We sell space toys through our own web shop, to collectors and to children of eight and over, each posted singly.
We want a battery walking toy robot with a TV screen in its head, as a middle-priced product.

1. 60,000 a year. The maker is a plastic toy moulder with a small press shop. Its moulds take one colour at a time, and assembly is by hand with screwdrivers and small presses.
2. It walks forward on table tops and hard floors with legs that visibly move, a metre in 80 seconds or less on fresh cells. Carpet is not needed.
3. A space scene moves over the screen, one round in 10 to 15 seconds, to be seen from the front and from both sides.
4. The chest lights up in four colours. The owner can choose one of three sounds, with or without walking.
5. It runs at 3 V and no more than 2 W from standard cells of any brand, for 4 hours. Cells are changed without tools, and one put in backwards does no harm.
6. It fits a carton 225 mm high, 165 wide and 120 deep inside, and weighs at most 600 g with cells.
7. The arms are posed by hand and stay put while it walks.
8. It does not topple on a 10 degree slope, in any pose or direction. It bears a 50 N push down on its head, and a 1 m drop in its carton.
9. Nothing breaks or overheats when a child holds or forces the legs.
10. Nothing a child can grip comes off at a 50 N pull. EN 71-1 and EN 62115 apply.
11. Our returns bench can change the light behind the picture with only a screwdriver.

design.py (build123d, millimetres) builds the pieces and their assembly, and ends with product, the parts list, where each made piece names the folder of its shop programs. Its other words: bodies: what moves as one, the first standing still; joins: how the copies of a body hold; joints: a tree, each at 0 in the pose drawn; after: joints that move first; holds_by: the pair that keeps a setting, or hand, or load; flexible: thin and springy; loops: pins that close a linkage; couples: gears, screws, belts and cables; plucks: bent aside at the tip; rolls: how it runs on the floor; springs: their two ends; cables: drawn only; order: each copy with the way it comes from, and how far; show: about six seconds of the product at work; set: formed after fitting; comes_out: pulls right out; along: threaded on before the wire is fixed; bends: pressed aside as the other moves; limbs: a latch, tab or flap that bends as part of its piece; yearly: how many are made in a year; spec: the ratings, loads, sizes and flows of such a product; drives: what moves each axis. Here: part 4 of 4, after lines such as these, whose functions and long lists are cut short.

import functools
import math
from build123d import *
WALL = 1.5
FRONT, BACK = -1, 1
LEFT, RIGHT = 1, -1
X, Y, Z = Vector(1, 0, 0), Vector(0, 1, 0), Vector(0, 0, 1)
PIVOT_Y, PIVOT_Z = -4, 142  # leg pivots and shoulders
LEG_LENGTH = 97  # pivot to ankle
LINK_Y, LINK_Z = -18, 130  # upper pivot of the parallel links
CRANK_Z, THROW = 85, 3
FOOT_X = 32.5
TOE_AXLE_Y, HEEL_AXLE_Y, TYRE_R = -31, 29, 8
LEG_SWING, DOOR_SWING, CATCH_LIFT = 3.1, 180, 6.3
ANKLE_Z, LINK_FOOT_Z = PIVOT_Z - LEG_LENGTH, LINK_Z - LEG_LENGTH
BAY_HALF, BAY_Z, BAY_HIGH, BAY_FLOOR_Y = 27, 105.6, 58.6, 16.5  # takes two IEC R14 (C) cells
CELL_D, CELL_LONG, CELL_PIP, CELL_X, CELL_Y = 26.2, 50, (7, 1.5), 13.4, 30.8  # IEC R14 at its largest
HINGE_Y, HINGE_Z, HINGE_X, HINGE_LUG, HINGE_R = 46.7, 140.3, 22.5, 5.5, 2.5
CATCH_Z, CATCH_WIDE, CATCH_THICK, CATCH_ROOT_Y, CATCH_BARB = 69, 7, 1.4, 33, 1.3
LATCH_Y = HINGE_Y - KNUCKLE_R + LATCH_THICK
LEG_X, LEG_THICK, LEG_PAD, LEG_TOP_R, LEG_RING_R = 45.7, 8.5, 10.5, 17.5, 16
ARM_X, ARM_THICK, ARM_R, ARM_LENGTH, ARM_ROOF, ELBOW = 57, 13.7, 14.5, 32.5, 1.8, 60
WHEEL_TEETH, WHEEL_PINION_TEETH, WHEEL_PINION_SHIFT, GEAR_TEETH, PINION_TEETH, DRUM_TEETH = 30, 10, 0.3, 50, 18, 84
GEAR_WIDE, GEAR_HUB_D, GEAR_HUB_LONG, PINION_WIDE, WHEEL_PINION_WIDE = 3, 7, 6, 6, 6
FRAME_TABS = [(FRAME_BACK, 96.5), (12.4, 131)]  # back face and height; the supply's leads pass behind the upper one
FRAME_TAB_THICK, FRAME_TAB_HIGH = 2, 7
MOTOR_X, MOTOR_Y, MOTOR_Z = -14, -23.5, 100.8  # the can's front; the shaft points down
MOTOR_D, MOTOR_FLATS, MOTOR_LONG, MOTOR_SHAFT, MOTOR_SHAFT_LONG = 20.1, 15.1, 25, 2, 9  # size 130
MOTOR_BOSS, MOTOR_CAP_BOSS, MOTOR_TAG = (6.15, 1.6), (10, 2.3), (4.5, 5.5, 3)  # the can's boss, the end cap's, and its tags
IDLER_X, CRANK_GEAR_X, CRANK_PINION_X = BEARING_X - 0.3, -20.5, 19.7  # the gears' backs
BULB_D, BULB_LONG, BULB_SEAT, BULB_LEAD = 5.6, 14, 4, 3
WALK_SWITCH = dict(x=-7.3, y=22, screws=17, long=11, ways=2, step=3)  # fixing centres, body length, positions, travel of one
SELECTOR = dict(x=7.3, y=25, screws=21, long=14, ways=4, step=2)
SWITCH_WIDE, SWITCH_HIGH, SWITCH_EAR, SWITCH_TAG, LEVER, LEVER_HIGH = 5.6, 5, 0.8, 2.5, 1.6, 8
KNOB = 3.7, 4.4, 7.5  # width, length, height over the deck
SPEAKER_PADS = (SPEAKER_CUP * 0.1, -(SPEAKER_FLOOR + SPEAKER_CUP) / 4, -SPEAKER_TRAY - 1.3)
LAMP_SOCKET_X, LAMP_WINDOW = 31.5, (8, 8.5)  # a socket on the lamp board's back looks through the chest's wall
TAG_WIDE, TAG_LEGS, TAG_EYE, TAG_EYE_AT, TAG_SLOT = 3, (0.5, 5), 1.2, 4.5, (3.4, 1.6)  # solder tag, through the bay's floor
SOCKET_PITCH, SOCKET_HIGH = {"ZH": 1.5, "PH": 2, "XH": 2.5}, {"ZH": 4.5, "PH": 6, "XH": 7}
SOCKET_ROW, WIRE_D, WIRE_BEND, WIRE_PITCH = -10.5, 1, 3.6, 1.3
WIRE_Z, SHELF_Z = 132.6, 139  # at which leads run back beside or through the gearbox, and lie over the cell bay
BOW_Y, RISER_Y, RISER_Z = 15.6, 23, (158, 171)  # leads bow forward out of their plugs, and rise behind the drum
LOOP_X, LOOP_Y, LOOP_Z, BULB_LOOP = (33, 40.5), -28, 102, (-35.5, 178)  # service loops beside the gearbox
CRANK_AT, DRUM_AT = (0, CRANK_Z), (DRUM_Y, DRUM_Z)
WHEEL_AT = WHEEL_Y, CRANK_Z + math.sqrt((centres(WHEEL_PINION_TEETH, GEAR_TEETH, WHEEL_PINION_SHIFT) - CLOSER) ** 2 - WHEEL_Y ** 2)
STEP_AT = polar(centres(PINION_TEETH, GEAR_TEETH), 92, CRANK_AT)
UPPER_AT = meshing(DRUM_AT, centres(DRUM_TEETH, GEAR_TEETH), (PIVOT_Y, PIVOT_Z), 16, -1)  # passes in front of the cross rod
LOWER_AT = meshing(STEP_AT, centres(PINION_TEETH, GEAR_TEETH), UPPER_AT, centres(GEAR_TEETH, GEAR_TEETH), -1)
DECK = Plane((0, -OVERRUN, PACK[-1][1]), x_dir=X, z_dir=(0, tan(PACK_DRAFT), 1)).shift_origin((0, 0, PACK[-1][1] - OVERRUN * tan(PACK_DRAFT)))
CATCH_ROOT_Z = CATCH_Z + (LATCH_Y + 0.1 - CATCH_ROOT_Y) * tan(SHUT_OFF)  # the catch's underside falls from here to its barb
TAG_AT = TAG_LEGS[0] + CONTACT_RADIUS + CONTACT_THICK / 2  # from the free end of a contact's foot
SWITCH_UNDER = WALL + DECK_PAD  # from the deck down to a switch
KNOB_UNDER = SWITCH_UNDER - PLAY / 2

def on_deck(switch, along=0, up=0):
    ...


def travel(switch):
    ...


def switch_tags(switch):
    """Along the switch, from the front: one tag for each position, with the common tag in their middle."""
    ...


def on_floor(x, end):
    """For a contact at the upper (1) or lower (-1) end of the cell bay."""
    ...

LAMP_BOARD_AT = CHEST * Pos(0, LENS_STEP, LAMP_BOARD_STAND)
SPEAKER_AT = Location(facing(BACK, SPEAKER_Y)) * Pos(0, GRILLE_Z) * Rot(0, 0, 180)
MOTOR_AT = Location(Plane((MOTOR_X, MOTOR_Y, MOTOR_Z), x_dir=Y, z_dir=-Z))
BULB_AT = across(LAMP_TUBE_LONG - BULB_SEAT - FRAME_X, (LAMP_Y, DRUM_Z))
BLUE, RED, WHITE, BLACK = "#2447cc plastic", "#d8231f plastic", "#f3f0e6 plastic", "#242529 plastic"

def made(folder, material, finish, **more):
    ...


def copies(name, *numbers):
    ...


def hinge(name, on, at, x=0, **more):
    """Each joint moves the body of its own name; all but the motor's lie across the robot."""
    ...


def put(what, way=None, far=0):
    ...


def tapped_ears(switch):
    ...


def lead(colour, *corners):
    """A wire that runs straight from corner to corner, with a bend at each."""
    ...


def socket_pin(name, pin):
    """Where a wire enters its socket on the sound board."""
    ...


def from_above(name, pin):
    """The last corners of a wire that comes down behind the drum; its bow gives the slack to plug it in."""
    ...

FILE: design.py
def supply_lead(colour, side, pin):
    """From the eye of a contact's tag, up the front of the cell bay, behind the gearbox's upper tab."""
    eye, end = (on_floor(side * CELL_X, 1) * Pos(-TAG_AT, 0, -TAG_EYE_AT)).position, socket_pin("supply", pin)
    y, over = (FRAME_TABS[1][0] + BAY_FLOOR_Y - WALL) / 2, FRAME_TABS[1][1] + FRAME_TAB_HIGH / 2 + 2
    across_bay = [(eye.X, y, over), (end.X, y, over)] if side == LEFT else [(eye.X, y, WIRE_Z), (end.X, y, SHELF_Z)]
    return lead(colour, eye, eye + 1.5 * Z, (eye.X, y, eye.Z + 5), *across_bay, (end.X, y, end.Z), end)


def motor_lead(colour, way, pin):
    """Hangs in a loop beside the cell bay, so that it is plugged in while the gearbox lies in front of the shell."""
    tag, end = (MOTOR_AT * Pos(way * MOTOR_TAG[0], MOTOR_TAG[1], -MOTOR_LONG - MOTOR_TAG[2])).position, socket_pin("motor", pin)
    x, y = MOTOR_X - 3 - pin * WIRE_PITCH, BOW_Y + (2 - pin) * WIRE_PITCH
    loop = [(x, SHELF_Z), (-LOOP_X[0], SHELF_Z), (-LOOP_X[0], LOOP_Z), (-LOOP_X[1], LOOP_Z), (-LOOP_X[1], end.Z), (end.X, end.Z)]
    return lead(colour, tag, (tag.X, tag.Y, WIRE_Z), (x, -9, WIRE_Z), (x, 2, WIRE_Z), *[(u, y, z) for u, z in loop], end)


def chest_lead(colour, pin):
    """Has a plug at each end, and runs outside the left gear frame; its loop reaches the lamp board before the front shell is closed."""
    start, end = (LAMP_BOARD_AT * Pos(LAMP_SOCKET_X, (1.5 - pin) * SOCKET_PITCH["PH"], -SOCKET_HIGH["PH"])).position, socket_pin("chest lamps", pin)
    step = (pin - 1) * WIRE_PITCH
    front, back, x = LOOP_Y - step, BOW_Y + step, LOOP_X[1] - step
    return lead(colour, start, (start.X, front, start.Z), (start.X, front, LOOP_Z), (x, front, LOOP_Z), (x, front, WIRE_Z),
                (x, back, WIRE_Z), (x, back, end.Z), (end.X, back, end.Z), end)


def switch_lead(colour, switch, tag, name, pin):
    start = on_deck(switch, switch_tags(switch)[tag], -SWITCH_UNDER - SWITCH_HIGH - SWITCH_TAG).position
    return lead(colour, start, start - 3 * Z, *from_above(name, pin))


def speaker_lead(way, pin):
    start = (SPEAKER_AT * Pos(way * SPEAKER_PADS[0], *SPEAKER_PADS[1:])).position
    return lead("white", start, (start.X, RISER_Y, start.Z), *from_above("speaker", pin))


def bulb_lead(way, pin):
    """Loops up beside the gear frame, far enough for the lamp arm to be drawn out."""
    start, end = (BULB_AT * Pos(0, way * 0.9, -BULB_LEAD)).position, socket_pin("screen lamp", pin)
    x, top = BULB_LOOP[0] + way * WIRE_PITCH / 2, BULB_LOOP[1] + way * WIRE_PITCH
    return lead("yellow", start, (x, start.Y, start.Z), (x, start.Y, top), (x, RISER_Y, top), (end.X, RISER_Y, top), *from_above("screen lamp", pin)[1:])


def limb(side, n, way):
    """One leg with its link, foot, rollers and arm: bodies, joins, joints and the steps that build it."""
    title, x, out = side.capitalize(), way * FOOT_X, way * X
    leg, arm, pair = f"{title} leg-1", f"{title} arm-1", (2 * n - 1, 2 * n)
    rollers = [(f"{side} {end} roller", k, y) for end, k, y in zip(("toe", "heel"), pair, (TOE_AXLE_Y, HEEL_AXLE_Y))]
    halves = [f"Left foot half-{n}", f"Right foot half-{n}"][::way]  # outer, inner
    # The leg, ankle and link have no stops: the crank's throw ends their swing.
    return {
        "bodies": {f"{side} leg": [leg, f"Ankle pin-{n}", f"Wave washer-{n}", f"Shim-{n}", f"Push-on ring-{n}"],
                   f"{side} link": [f"Link-{n}", f"Link pin-{n}"], f"{side} arm": [arm, f"Shoulder cap-{n}"],
                   f"{side} foot": [*halves, f"Sole-{n}", f"Axle keeper-{n}", f"Pawl-{n}", f"Pawl screw-{n}", *copies("Sole screw", *pair), *copies("Axle", *pair)],
                   **{name: [f"Roller-{k}", f"Tyre-{k}"] for name, k, y in rollers}},
        "joins": [[f"Ankle pin-{n}", leg, "press"], [f"Link pin-{n}", f"Link-{n}", "press"], [*halves, "glue"],
                  [f"Shoulder cap-{n}", arm, "glue"], [f"Push-on ring-{n}", leg, "press"], [f"Push nut-{n}", "Cross rod-1", "press"],
                  *[[f"Tyre-{k}", f"Roller-{k}", "press"] for k in pair]],
        "joints": [hinge(f"{side} leg", "trunk", (PIVOT_Y, PIVOT_Z), way * LEG_X, range=[-LEG_SWING, LEG_SWING]),
                   hinge(f"{side} link", "trunk", (LINK_Y, LINK_Z), x, range=[-LEG_SWING, LEG_SWING]),
                   hinge(f"{side} foot", f"{side} leg", (PIVOT_Y, ANKLE_Z), x, range=[-LEG_SWING, LEG_SWING]),
                   hinge(f"{side} arm", f"{side} leg", (PIVOT_Y, PIVOT_Z), way * ARM_X, holds_by=[f"Wave washer-{n}", arm]),
                   *[hinge(name, f"{side} foot", (y, TYRE_R), x) for name, k, y in rollers]],
        "loops": [{"between": [f"{side} leg", "crank"], "type": "slot", "along": [0, 0, 1], "axis": [1, 0, 0], "at": [way * (LEG_X + 4), 0, CRANK_Z + way * THROW]},
                  {"between": [f"{side} link", f"{side} foot"], "axis": [1, 0, 0], "at": [x, LINK_Y, LINK_FOOT_Z]}],
        "wheels": [[name, f"Tyre-{k}"] for name, k, y in rollers],
        "order": [*[{"group": name, "steps": [put(f"Roller-{k}"), put(f"Tyre-{k}", -X, 12), put(f"Axle-{k}", X, 20)]} for name, k, y in rollers],
                  {"group": f"{side} sole", "steps": [put(f"Sole-{n}"), *[put(f"@{name}", -Z, 20) for name, k, y in rollers], put(f"Axle keeper-{n}", -Z, 10),
                                                      put(f"Pawl-{n}", Z, 10), put(f"Pawl screw-{n}", Z, 10)]},
                  {"group": f"{side} link", "steps": [put(f"Link-{n}"), put(f"Link pin-{n}", out, 25)]},
                  {"group": f"{side} leg", "steps": [put(leg), put(f"Ankle pin-{n}", -out, 20), put(halves[0], out, 30), put(f"@{side} link", -out, 30),
                                                     put(halves[1], -out, 30), put(f"@{side} sole", -Z, 25), put(copies("Sole screw", *pair), -Z, 15),
                                                     put(f"Wave washer-{n}", out, 15), put(arm, out, 15), put(f"Shim-{n}", out, 12), put(f"Push-on ring-{n}", out, 12)]},
                  put(f"@{side} leg", out, 60)],
        "last steps": [put(f"Push nut-{n}", out, 10), put(f"Shoulder cap-{n}", out, 8)],
    }


LIMBS = [limb("left", 1, LEFT), limb("right", 2, RIGHT)]
LENSES = [f"{colour} lenses-1" for colour in ("Yellow", "Blue", "Red", "Green")]
TOP_CONTACTS = ["Cell contact-1", "Minus contact-1"]  # of the left and the right cell
MOTOR = "small brushed DC motor 130, 3 V, 12000 rpm, with knurled shaft"
SPEAKER = "small loudspeaker 36 x 5.5, 8 ohm, 0.5 W"
WALK = f"slide switch SPDT with tapped ears at {WALK_SWITCH['screws']} mm, 2 positions, 3 A"
SELECT = f"slide switch SP4T with tapped ears at {SELECTOR['screws']} mm, 4 positions, 1 A"
LEG_RATIO = WHEEL_TEETH * GEAR_TEETH / WHEEL_PINION_TEETH  # 150:1; the loaded motor's 9,300 rpm give 62 crank turns a minute
STRIDE = 4 * THROW * LEG_LENGTH / (PIVOT_Z - CRANK_Z)  # 20 mm a crank turn, 21 mm/s; the drum makes 4.8 turns a minute
SHOW_TURNS = 5

product = {
    "name": "A battery walking toy",
    "yearly": 60000,
    "pieces": {
        "Rear shell": made("rear_shell", "ABS", BLUE),
        "Front shell": made("front_shell", "ABS", BLUE),
        "Screen": made("screen", "PP", "#e9ebe2 plastic"),  # it is milky, and the space scene shines through it
        "Battery door": made("battery_door", "ABS", BLACK),
        "Chest panel": made("chest_panel", "ABS", "chrome", set=True),  # it is lacquered and vacuum-aluminised
        "Yellow lenses": made("lens_strip", "PS", "#c9a400 plastic"),  # all four are clear, in their tints
        "Blue lenses": made("lens_strip", "PS", "#1f2c94 plastic"),
        "Red lenses": made("lens_strip", "PS", "#8c0f1e plastic"),
        "Green lenses": made("lens_strip", "PS", "#17b45c plastic"),
        "Black knob": made("knob", "ABS", BLACK),
        "Orange knob": made("knob", "ABS", "#ff6a1a plastic"),
        "Selector plate": made("selector_plate", "steel DC01", "nickel"),
        "Left leg": made("left_leg", "ABS", RED),
        "Right leg": made("right_leg", "ABS", RED),
        "Left arm": made("left_arm", "ABS", WHITE),
        "Right arm": made("right_arm", "ABS", WHITE),
        "Shoulder cap": made("shoulder_cap", "ABS", WHITE),
        "Link": made("link", "ABS", BLACK),
        "Left foot half": made("left_foot_half", "ABS", BLACK),
        "Right foot half": made("right_foot_half", "ABS", BLACK),
        "Sole": made("sole", "ABS", RED),
        "Axle keeper": made("axle_keeper", "ABS", BLACK),
        "Roller": made("roller", "acetal (POM)", BLACK),
        "Tyre": made("tyre", "TPE", "black rubber"),
        "Pawl": made("pawl", "stainless spring steel 301", "stainless steel", flexible=True),
        "Left frame": made("left_frame", "acetal (POM)", "grey plastic"),
        "Right frame": made("right_frame", "acetal (POM)", "grey plastic"),
        "Worm": made("worm", "acetal (POM)", "white plastic"),
        "Worm wheel": made("worm_wheel", "PA6", "#e6dfc4 plastic"),
        "Spur gear": made("spur_gear", "acetal (POM)", "white plastic"),
        "Crank gear": made("crank_gear", "acetal (POM)", "white plastic"),
        "Clutch hub": made("clutch_hub", "PA6", "#e6dfc4 plastic"),
        "Clutch spring": made("clutch_spring", "spring steel", "bright steel"),
        "Pinion": made("pinion", "PA6", "#e6dfc4 plastic"),
        "Crank": made("crank", "acetal (POM)", "white plastic"),
        "Worm shaft": made("worm_shaft", "cold-heading steel C10C", "nickel"),
        "Gear shaft": made("gear_shaft", "cold-heading steel C10C", "nickel"),
        "Crankshaft": made("crankshaft", "cold-heading steel C10C", "nickel"),
        "Cross rod": made("cross_rod", "cold-heading steel 42CrMo4", "nickel"),  # rod and foot pins are quenched and tempered
        "Ankle pin": made("foot_pin", "cold-heading steel 42CrMo4", "nickel"),
        "Link pin": made("foot_pin", "cold-heading steel 42CrMo4", "nickel"),
        "Hinge pin": made("hinge_pin", "cold-heading steel C10C", "nickel"),
        "Drum": made("drum", "PS", "clear"),
        "Film": made("film", "PET", "clear", flexible=True),  # it is printed with the space scene
        "Lamp arm": made("lamp_arm", "PA6", "white plastic"),
        "Cell contact": made("cell_contact", "stainless spring steel 301", "nickel", flexible=True),
        "Minus contact": made("minus_contact", "stainless spring steel 301", "nickel", flexible=True),  # a second cell contact, drawn as a cell presses it
        "Bridge contact": made("bridge_contact", "stainless spring steel 301", "nickel", flexible=True),
        "Speaker clamp": made("speaker_clamp", "galvanised steel DX51D", "zinc steel"),
        "Sound board": made("sound_board", "FR4", "green"),
        "Lamp board": made("lamp_board", "FR4", "green"),
        "Motor": {"bought": MOTOR, "material": "steel", "finish": "zinc steel", "grams": 16.6},
        "Motor shaft": {"bought": MOTOR, "material": "steel", "finish": "steel", "grams": 0.27},
        "Walk switch": {"bought": WALK, "material": "steel", "finish": "zinc steel", "grams": 1, "threads": tapped_ears(WALK_SWITCH)},
        "Walk lever": {"bought": WALK, "material": "PA6", "finish": "black plastic", "grams": 0.1},
        "Sound selector": {"bought": SELECT, "material": "steel", "finish": "zinc steel", "grams": 1.3, "threads": tapped_ears(SELECTOR)},
        "Selector lever": {"bought": SELECT, "material": "PA6", "finish": "black plastic", "grams": 0.1},
        "Speaker": {"bought": SPEAKER, "material": "zinc steel", "finish": "zinc steel", "grams": 8.5},
        "Speaker cone": {"bought": SPEAKER, "material": "paper or polyester film", "finish": "black", "grams": 0.26, "flexible": True},
        "Speaker gasket": {"bought": SPEAKER, "material": "grey board", "finish": "grey", "grams": 0.15},
        "Speaker terminals": {"bought": SPEAKER, "material": "epoxy board with solder pads", "finish": "green", "grams": 0.057},
        "Bulb": {"bought": "wire-ended filament bulb T1 3/4, clear, 2.5 V 0.5 W", "material": "glass", "finish": "clear", "grams": 0.5},
        "Cell": {"bought": "alkaline C cell IEC LR14, 1.5 V", "material": "steel", "finish": "#30343a paint", "grams": 67},
        "Rivet": {"bought": "tubular rivet 2 x 0.3 x 3, DIN 7340, brass, grips 1.75", "material": "brass", "finish": "brass", "grams": 0.05, "set": True},
        **{name: {"bought": "TAPPING 2.6x8"} for name in ("Shell screw", "Screen screw", "Frame screw")},
        **{name: {"bought": "TAPPING 2.2x6.5"} for name in ("Panel screw", "Lamp board screw", "Sound board screw", "Gearbox screw", "Lamp arm screw", "Clamp screw", "Pawl screw")},
        "Sole screw": {"bought": "TAPPING 2.2x9.5"},
        "Switch screw": {"bought": "ISO7045 M1.6x5"},
        "Axle": {"bought": "ISO2338 2x20"},
        "Wave washer": {"bought": "wave spring washer for bearing 624, 12.6 x 10 x 0.2, 15 N", "material": "spring steel", "finish": "bright steel", "grams": 0.072, "flexible": True},
        "Shim": {"bought": "shim ring 8 x 14 x 0.5, steel, DIN 988", "material": "steel", "finish": "bright steel", "grams": 0.4},
        "Push-on ring": {"bought": "push-on retaining ring for a plain 8 mm shaft, 13 across", "material": "spring steel", "finish": "blackened steel", "grams": 0.17},
        "Push nut": {"bought": "push-on retaining ring for a plain 4 mm shaft, 9 across", "material": "spring steel", "finish": "blackened steel", "grams": 0.1},
        "Cell ribbon": {"bought": "polyester ribbon 10 x 0.2, cut 115 long", "material": "fabric", "finish": "black fabric", "grams": 0.15, "flexible": True},
    },
    "bodies": {
        "trunk": ["Rear shell-1"],
        "rotor": ["Motor shaft-1", "Worm-1"],
        "worm wheel": ["Worm wheel-1", "Worm shaft-1"],
        "crank": ["Crankshaft-1", "Crank gear-1", "Clutch hub-1", "Clutch spring-1", "Pinion-1", "Crank-1", "Crank-2"],
        "step gear": ["Gear shaft-1", "Spur gear-1", "Pinion-2"],
        "lower idler": ["Gear shaft-2", "Spur gear-2"],
        "upper idler": ["Gear shaft-3", "Spur gear-3"],
        "drum": ["Drum-1", "Film-1"],
        "door": ["Battery door-1"],
        "left cell": ["Cell-1"],
        "right cell": ["Cell-2"],
        "walk switch": ["Walk lever-1", "Black knob-1"],
        "selector": ["Selector lever-1", "Orange knob-1"],
        **{name: members for side in LIMBS for name, members in side["bodies"].items()},
    },
    "joins": [
        ["Worm-1", "Motor shaft-1", "press"], ["Worm wheel-1", "Worm shaft-1", "press"],
        *[[name, "Crankshaft-1", "press"] for name in ("Clutch hub-1", "Pinion-1", "Crank-1", "Crank-2")],
        *[[f"Spur gear-{n}", f"Gear shaft-{n}", "press"] for n in (1, 2, 3)], ["Pinion-2", "Gear shaft-1", "press"],
        ["Cross rod-1", "Left frame-1", "press"],
        ["Film-1", "Drum-1", "glue"], ["Bulb-1", "Lamp arm-1", "glue"], ["Cell ribbon-1", "Rear shell-1", "glue"],
        ["Black knob-1", "Walk lever-1", "press"], ["Orange knob-1", "Selector lever-1", "press"],
        *[[name, "Rear shell-1", "press"] for name in copies("Hinge pin", 1, 2)],
        *[["Chest panel-1", name, "stake"] for name in LENSES],
        *[[f"Rivet-{n}", name, "stake"] for n, name in enumerate((*TOP_CONTACTS, "Bridge contact-1", "Bridge contact-1"), 1)],
        *[[name, "Rear shell-1", "stake"] for name in copies("Rivet", 1, 2, 3, 4)],
        *[join for side in LIMBS for join in side["joins"]],
    ],
    "joints": [
        hinge("crank", "trunk", CRANK_AT), hinge("worm wheel", "trunk", WHEEL_AT),
        {"name": "rotor", "type": "hinge", "on": "trunk", "moves": "rotor", "at": [MOTOR_X, MOTOR_Y, MOTOR_Z], "axis": [0, 0, 1]},
        hinge("step gear", "trunk", STEP_AT), hinge("lower idler", "trunk", LOWER_AT), hinge("upper idler", "trunk", UPPER_AT),
        hinge("drum", "trunk", DRUM_AT),
        *[joint for side in LIMBS for joint in side["joints"]],
        hinge("door", "trunk", (HINGE_Y, HINGE_Z), range=[0, DOOR_SWING], after={"catch": CATCH_LIFT}, holds_by=["Battery door-1", "Rear shell-1"]),
        *[{"name": name, "type": "slide", "on": "trunk", "moves": name, "at": [side * CELL_X, CELL_Y, BAY_Z], "axis": [0, 1, 0], "range": [0, CELL_D + 4],
           "comes_out": True, "after": {"catch": CATCH_LIFT, "door": DOOR_SWING}, "holds_by": [f"Cell-{n}", TOP_CONTACTS[n - 1]]}
          for n, (name, side) in enumerate((("left cell", LEFT), ("right cell", RIGHT)), 1)],
        *[{"name": name, "type": "slide", "on": "trunk", "moves": name, "at": list(on_deck(switch).position), "axis": list(DECK.y_dir),
           "range": [0, travel(switch)], "holds_by": unit}
          for name, switch, unit in (("walk switch", WALK_SWITCH, ["Walk lever-1", "Walk switch-1"]), ("selector", SELECTOR, ["Selector lever-1", "Sound selector-1"]))],
    ],
    "limbs": [{"name": "catch", "of": "Rear shell-1", "box": [[-CATCH_WIDE / 2 - 0.3, CATCH_ROOT_Y + 0.3, CATCH_Z - CATCH_BARB - 0.3], [CATCH_WIDE / 2 + 0.3, LATCH_Y + 3, CATCH_ROOT_Z + 2]],
               "at": [0, CATCH_ROOT_Y, CATCH_ROOT_Z + CATCH_THICK / 2], "axis": [1, 0, 0], "range": [0, CATCH_LIFT]}],
    "loops": [loop for side in LIMBS for loop in side["loops"]],
    "couples": [
        {"follows": "worm wheel", "drive": "rotor", "ratio": 1 / WHEEL_TEETH, "between": ["Worm wheel-1", "Worm-1"]},
        {"follows": "crank", "drive": "worm wheel", "ratio": -WHEEL_PINION_TEETH / GEAR_TEETH, "between": ["Crank gear-1", "Worm wheel-1"]},
        {"follows": "step gear", "drive": "crank", "ratio": -PINION_TEETH / GEAR_TEETH, "between": ["Spur gear-1", "Pinion-1"]},
        {"follows": "lower idler", "drive": "step gear", "ratio": -PINION_TEETH / GEAR_TEETH, "between": ["Spur gear-2", "Pinion-2"]},
        {"follows": "upper idler", "drive": "lower idler", "ratio": -1, "between": ["Spur gear-3", "Spur gear-2"]},
        {"follows": "drum", "drive": "upper idler", "ratio": -GEAR_TEETH / DRUM_TEETH, "between": ["Drum-1", "Spur gear-3"]},
    ],
    "springs": [{"copy": "Clutch spring-1", "from": ["crank", [CRANK_GEAR_X + GEAR_HUB_LONG, *CRANK_AT]], "to": ["crank", [CRANK_PINION_X - PINION_WIDE, *CRANK_AT]]}],
    "bends": [[name, f"Cell-{n}"] for n in (1, 2) for name in (TOP_CONTACTS[n - 1], "Bridge contact-1")],
    # Each pawl clicks over its ratchet as the foot rolls forward, and locks the toe roller against running back
    "plucks": [["Pawl-1", "Roller-1"], ["Pawl-2", "Roller-3"]],
    # It does not roll evenly: one foot stands on its locked roller while the other rolls a step ahead
    "rolls": {"along": [0, -1, 0], "wheels": [wheel for side in LIMBS for wheel in side["wheels"]]},
    # The motor at best efficiency and stalled on a full 3 V; through the gearing at 35% the crank has 0.037 and 0.18 N m.
    # Walking asks some 0.012 N m of the crank, and it then turns 370 degrees a second; the clutch slips at 0.095.
    "drives": [{"joint": "rotor", "by": ["Motor-1", "Motor shaft-1"], "rated": 0.0007, "peak": 0.0035, "speed": 55800}],

    # One rail: two C cells in series, 3 V, 0.65 A running, through a 1.1 A resettable fuse on the sound board (supply socket).
    # Walk switch (walk switch socket; common to the cells, rear tag to the loads): it starts and stops the drive. It feeds the lamp board,
    # whose flasher lights four 60 mA bulbs in turn (chest lamp socket), and the motor, 0.3 A running (motor socket),
    # through a 0.5 A resettable fuse; cells and fuses let 1.3 A through at a stall, which trips it.
    # Selector (selector socket): each of its three positions starts a sound, 0.1 A with the transistor and the speaker (speaker socket).
    # Either switch lights the screen bulb, 0.2 A (screen lamp socket); with both off, nothing draws current.
    # There is no brake, encoder or sensor, and no wire enters a limb. All wires are 26 AWG.
    "cables": [
        supply_lead("red", LEFT, 2), supply_lead("black", RIGHT, 1),
        motor_lead("orange", BACK, 1), motor_lead("blue", FRONT, 2), chest_lead("green", 1), chest_lead("brown", 2),
        switch_lead("red", WALK_SWITCH, 1, "walk switch", 1), switch_lead("orange", WALK_SWITCH, 2, "walk switch", 2),
        *[switch_lead(colour, SELECTOR, tag, "selector", pin) for colour, tag, pin in (("grey", 1, 1), ("red", 2, 2), ("purple", 3, 3), ("blue", 4, 4))],
        speaker_lead(-1, 1), speaker_lead(1, 2), bulb_lead(-1, 1), bulb_lead(1, 2),
    ],
    "order": [
        put("Rear shell-1"),
        put([*TOP_CONTACTS, "Bridge contact-1"], Y, 35), put(copies("Rivet", 1, 2, 3, 4), Y, 35),
        put("Cell ribbon-1", Y, 35),
        {"group": "walk switch", "steps": [put(["Walk switch-1", "Walk lever-1"]), put("Black knob-1", DECK.z_dir, 10)]},
        {"group": "selector", "steps": [put(["Sound selector-1", "Selector lever-1"]), put("Orange knob-1", DECK.z_dir, 10)]},
        *[{"put": [name], "path": [list(-(KNOB_UNDER + KNOB[2] + 1) * DECK.z_dir), [0, -60, 0]]} for name in ("@walk switch", "@selector")],
        put("Selector plate-1", DECK.z_dir, 10), put(copies("Switch screw", 1, 2, 3, 4), DECK.z_dir, 10),
        *[{"put": names, "path": [[0, -out, 0], [0, 0, -2.5], [0, -70, 0]]}  # they pass under the switches' tags
          for names, out in ((["Speaker-1", "Speaker cone-1", "Speaker gasket-1", "Speaker terminals-1"], 2), (["Speaker clamp-1"], 3.2))],
        put(copies("Clamp screw", 1, 2), -Y, 70),
        put("Sound board-1", -Y, 60), put(copies("Sound board screw", 1, 2), -Y, 60),
        {"group": "motor", "steps": [put(["Motor-1", "Motor shaft-1"]), put("Worm-1", -Z, 12)]},
        {"group": "worm wheel", "steps": [put("Worm shaft-1"), put("Worm wheel-1", -X, 20)]},
        {"group": "crankshaft", "steps": [put("Crankshaft-1"), put("Pinion-1", X, 35), put("Clutch spring-1", -X, 62), put("Crank gear-1", -X, 35), put("Clutch hub-1", -X, 28)]},
        {"group": "step gear", "steps": [put("Gear shaft-1"), put("Spur gear-1", -X, 50), put("Pinion-2", X, 12)]},
        {"group": "lower idler", "steps": [put("Gear shaft-2"), put("Spur gear-2", X, 12)]},
        {"group": "upper idler", "steps": [put("Gear shaft-3"), put("Spur gear-3", X, 12)]},
        {"group": "drum", "steps": [put("Drum-1"), put("Film-1", -X, 50)]},
        {"group": "gearbox", "steps": [
            put("Right frame-1"), put("@motor", X, 30),
            put("@crankshaft", X, 60), put("@worm wheel", X, 60), put("@step gear", X, 60), put("@lower idler", X, 60), put("@drum", X, 60),
            put("@upper idler", X, 60), put("Left frame-1", X, 65), put(copies("Frame screw", 1, 2), X, 50),
            put("Crank-1", X, 20), put("Crank-2", -X, 20), put("Cross rod-1", X, 110)]},
        {"group": "lamp", "steps": [put("Lamp arm-1"), put("Bulb-1", X, 12)]},
        # All seven plugs go into the open sound board now; gearbox and lamp arm lie in front of the shell, on their leads' loops
        put("@gearbox", -Y, 60), put(copies("Gearbox screw", 1, 2), -Y, 55), put("@lamp", -X, 40), put("Lamp arm screw-1", -X, 10),
        *[step for side in LIMBS for step in side["order"]],
        {"group": "chest", "steps": [put("Chest panel-1"), put(LENSES, Y, 25)]},
        {"group": "front", "steps": [put("Front shell-1"), put("Lamp board-1", -Y, 20), put(copies("Lamp board screw", 1, 2), -Y, 20),
                                     put("@chest", -Y, 20), put(copies("Panel screw", 1, 2), Y, 45)]},
        # The chest lamps' lead is plugged into the back of the lamp board as the front shell is offered up
        put("@front", -Y, 70), put(copies("Shell screw", 1, 2, 3), Y, 55),
        put("Screen-1", -Y, 50), put(copies("Screen screw", 1, 2), Y, 75),
        *[step for side in LIMBS for step in side["last steps"]],
        put(copies("Cell", 1, 2), Y, 35), put("Battery door-1", Y, 10), put("Hinge pin-1", X, 12), put("Hinge pin-2", -X, 12),
    ],
    "show": [
        {"move": {"left arm": -60, "right arm": -35, "selector": SELECTOR["step"]}, "seconds": 1},
        {"move": {"walk switch": WALK_SWITCH["step"]}, "light": True, "seconds": 0.4},
        {"move": {"rotor": -360 * LEG_RATIO * SHOW_TURNS, "roll": STRIDE * SHOW_TURNS}, "seconds": 4.8, "steady": True},
        {"move": {"walk switch": 0, "left arm": 0, "right arm": 0}, "seconds": 0.8},
    ],
    # The bulb's 2.7 cm2 of glass sheds about a quarter of a watt, some 50 degrees over the air in the head.
    "spec": {"grams": 580, "size": [149, 106, 202], "volts": 3, "watts": 2, "run_hours": 4, "hot": {"Bulb-1": 80}},
}
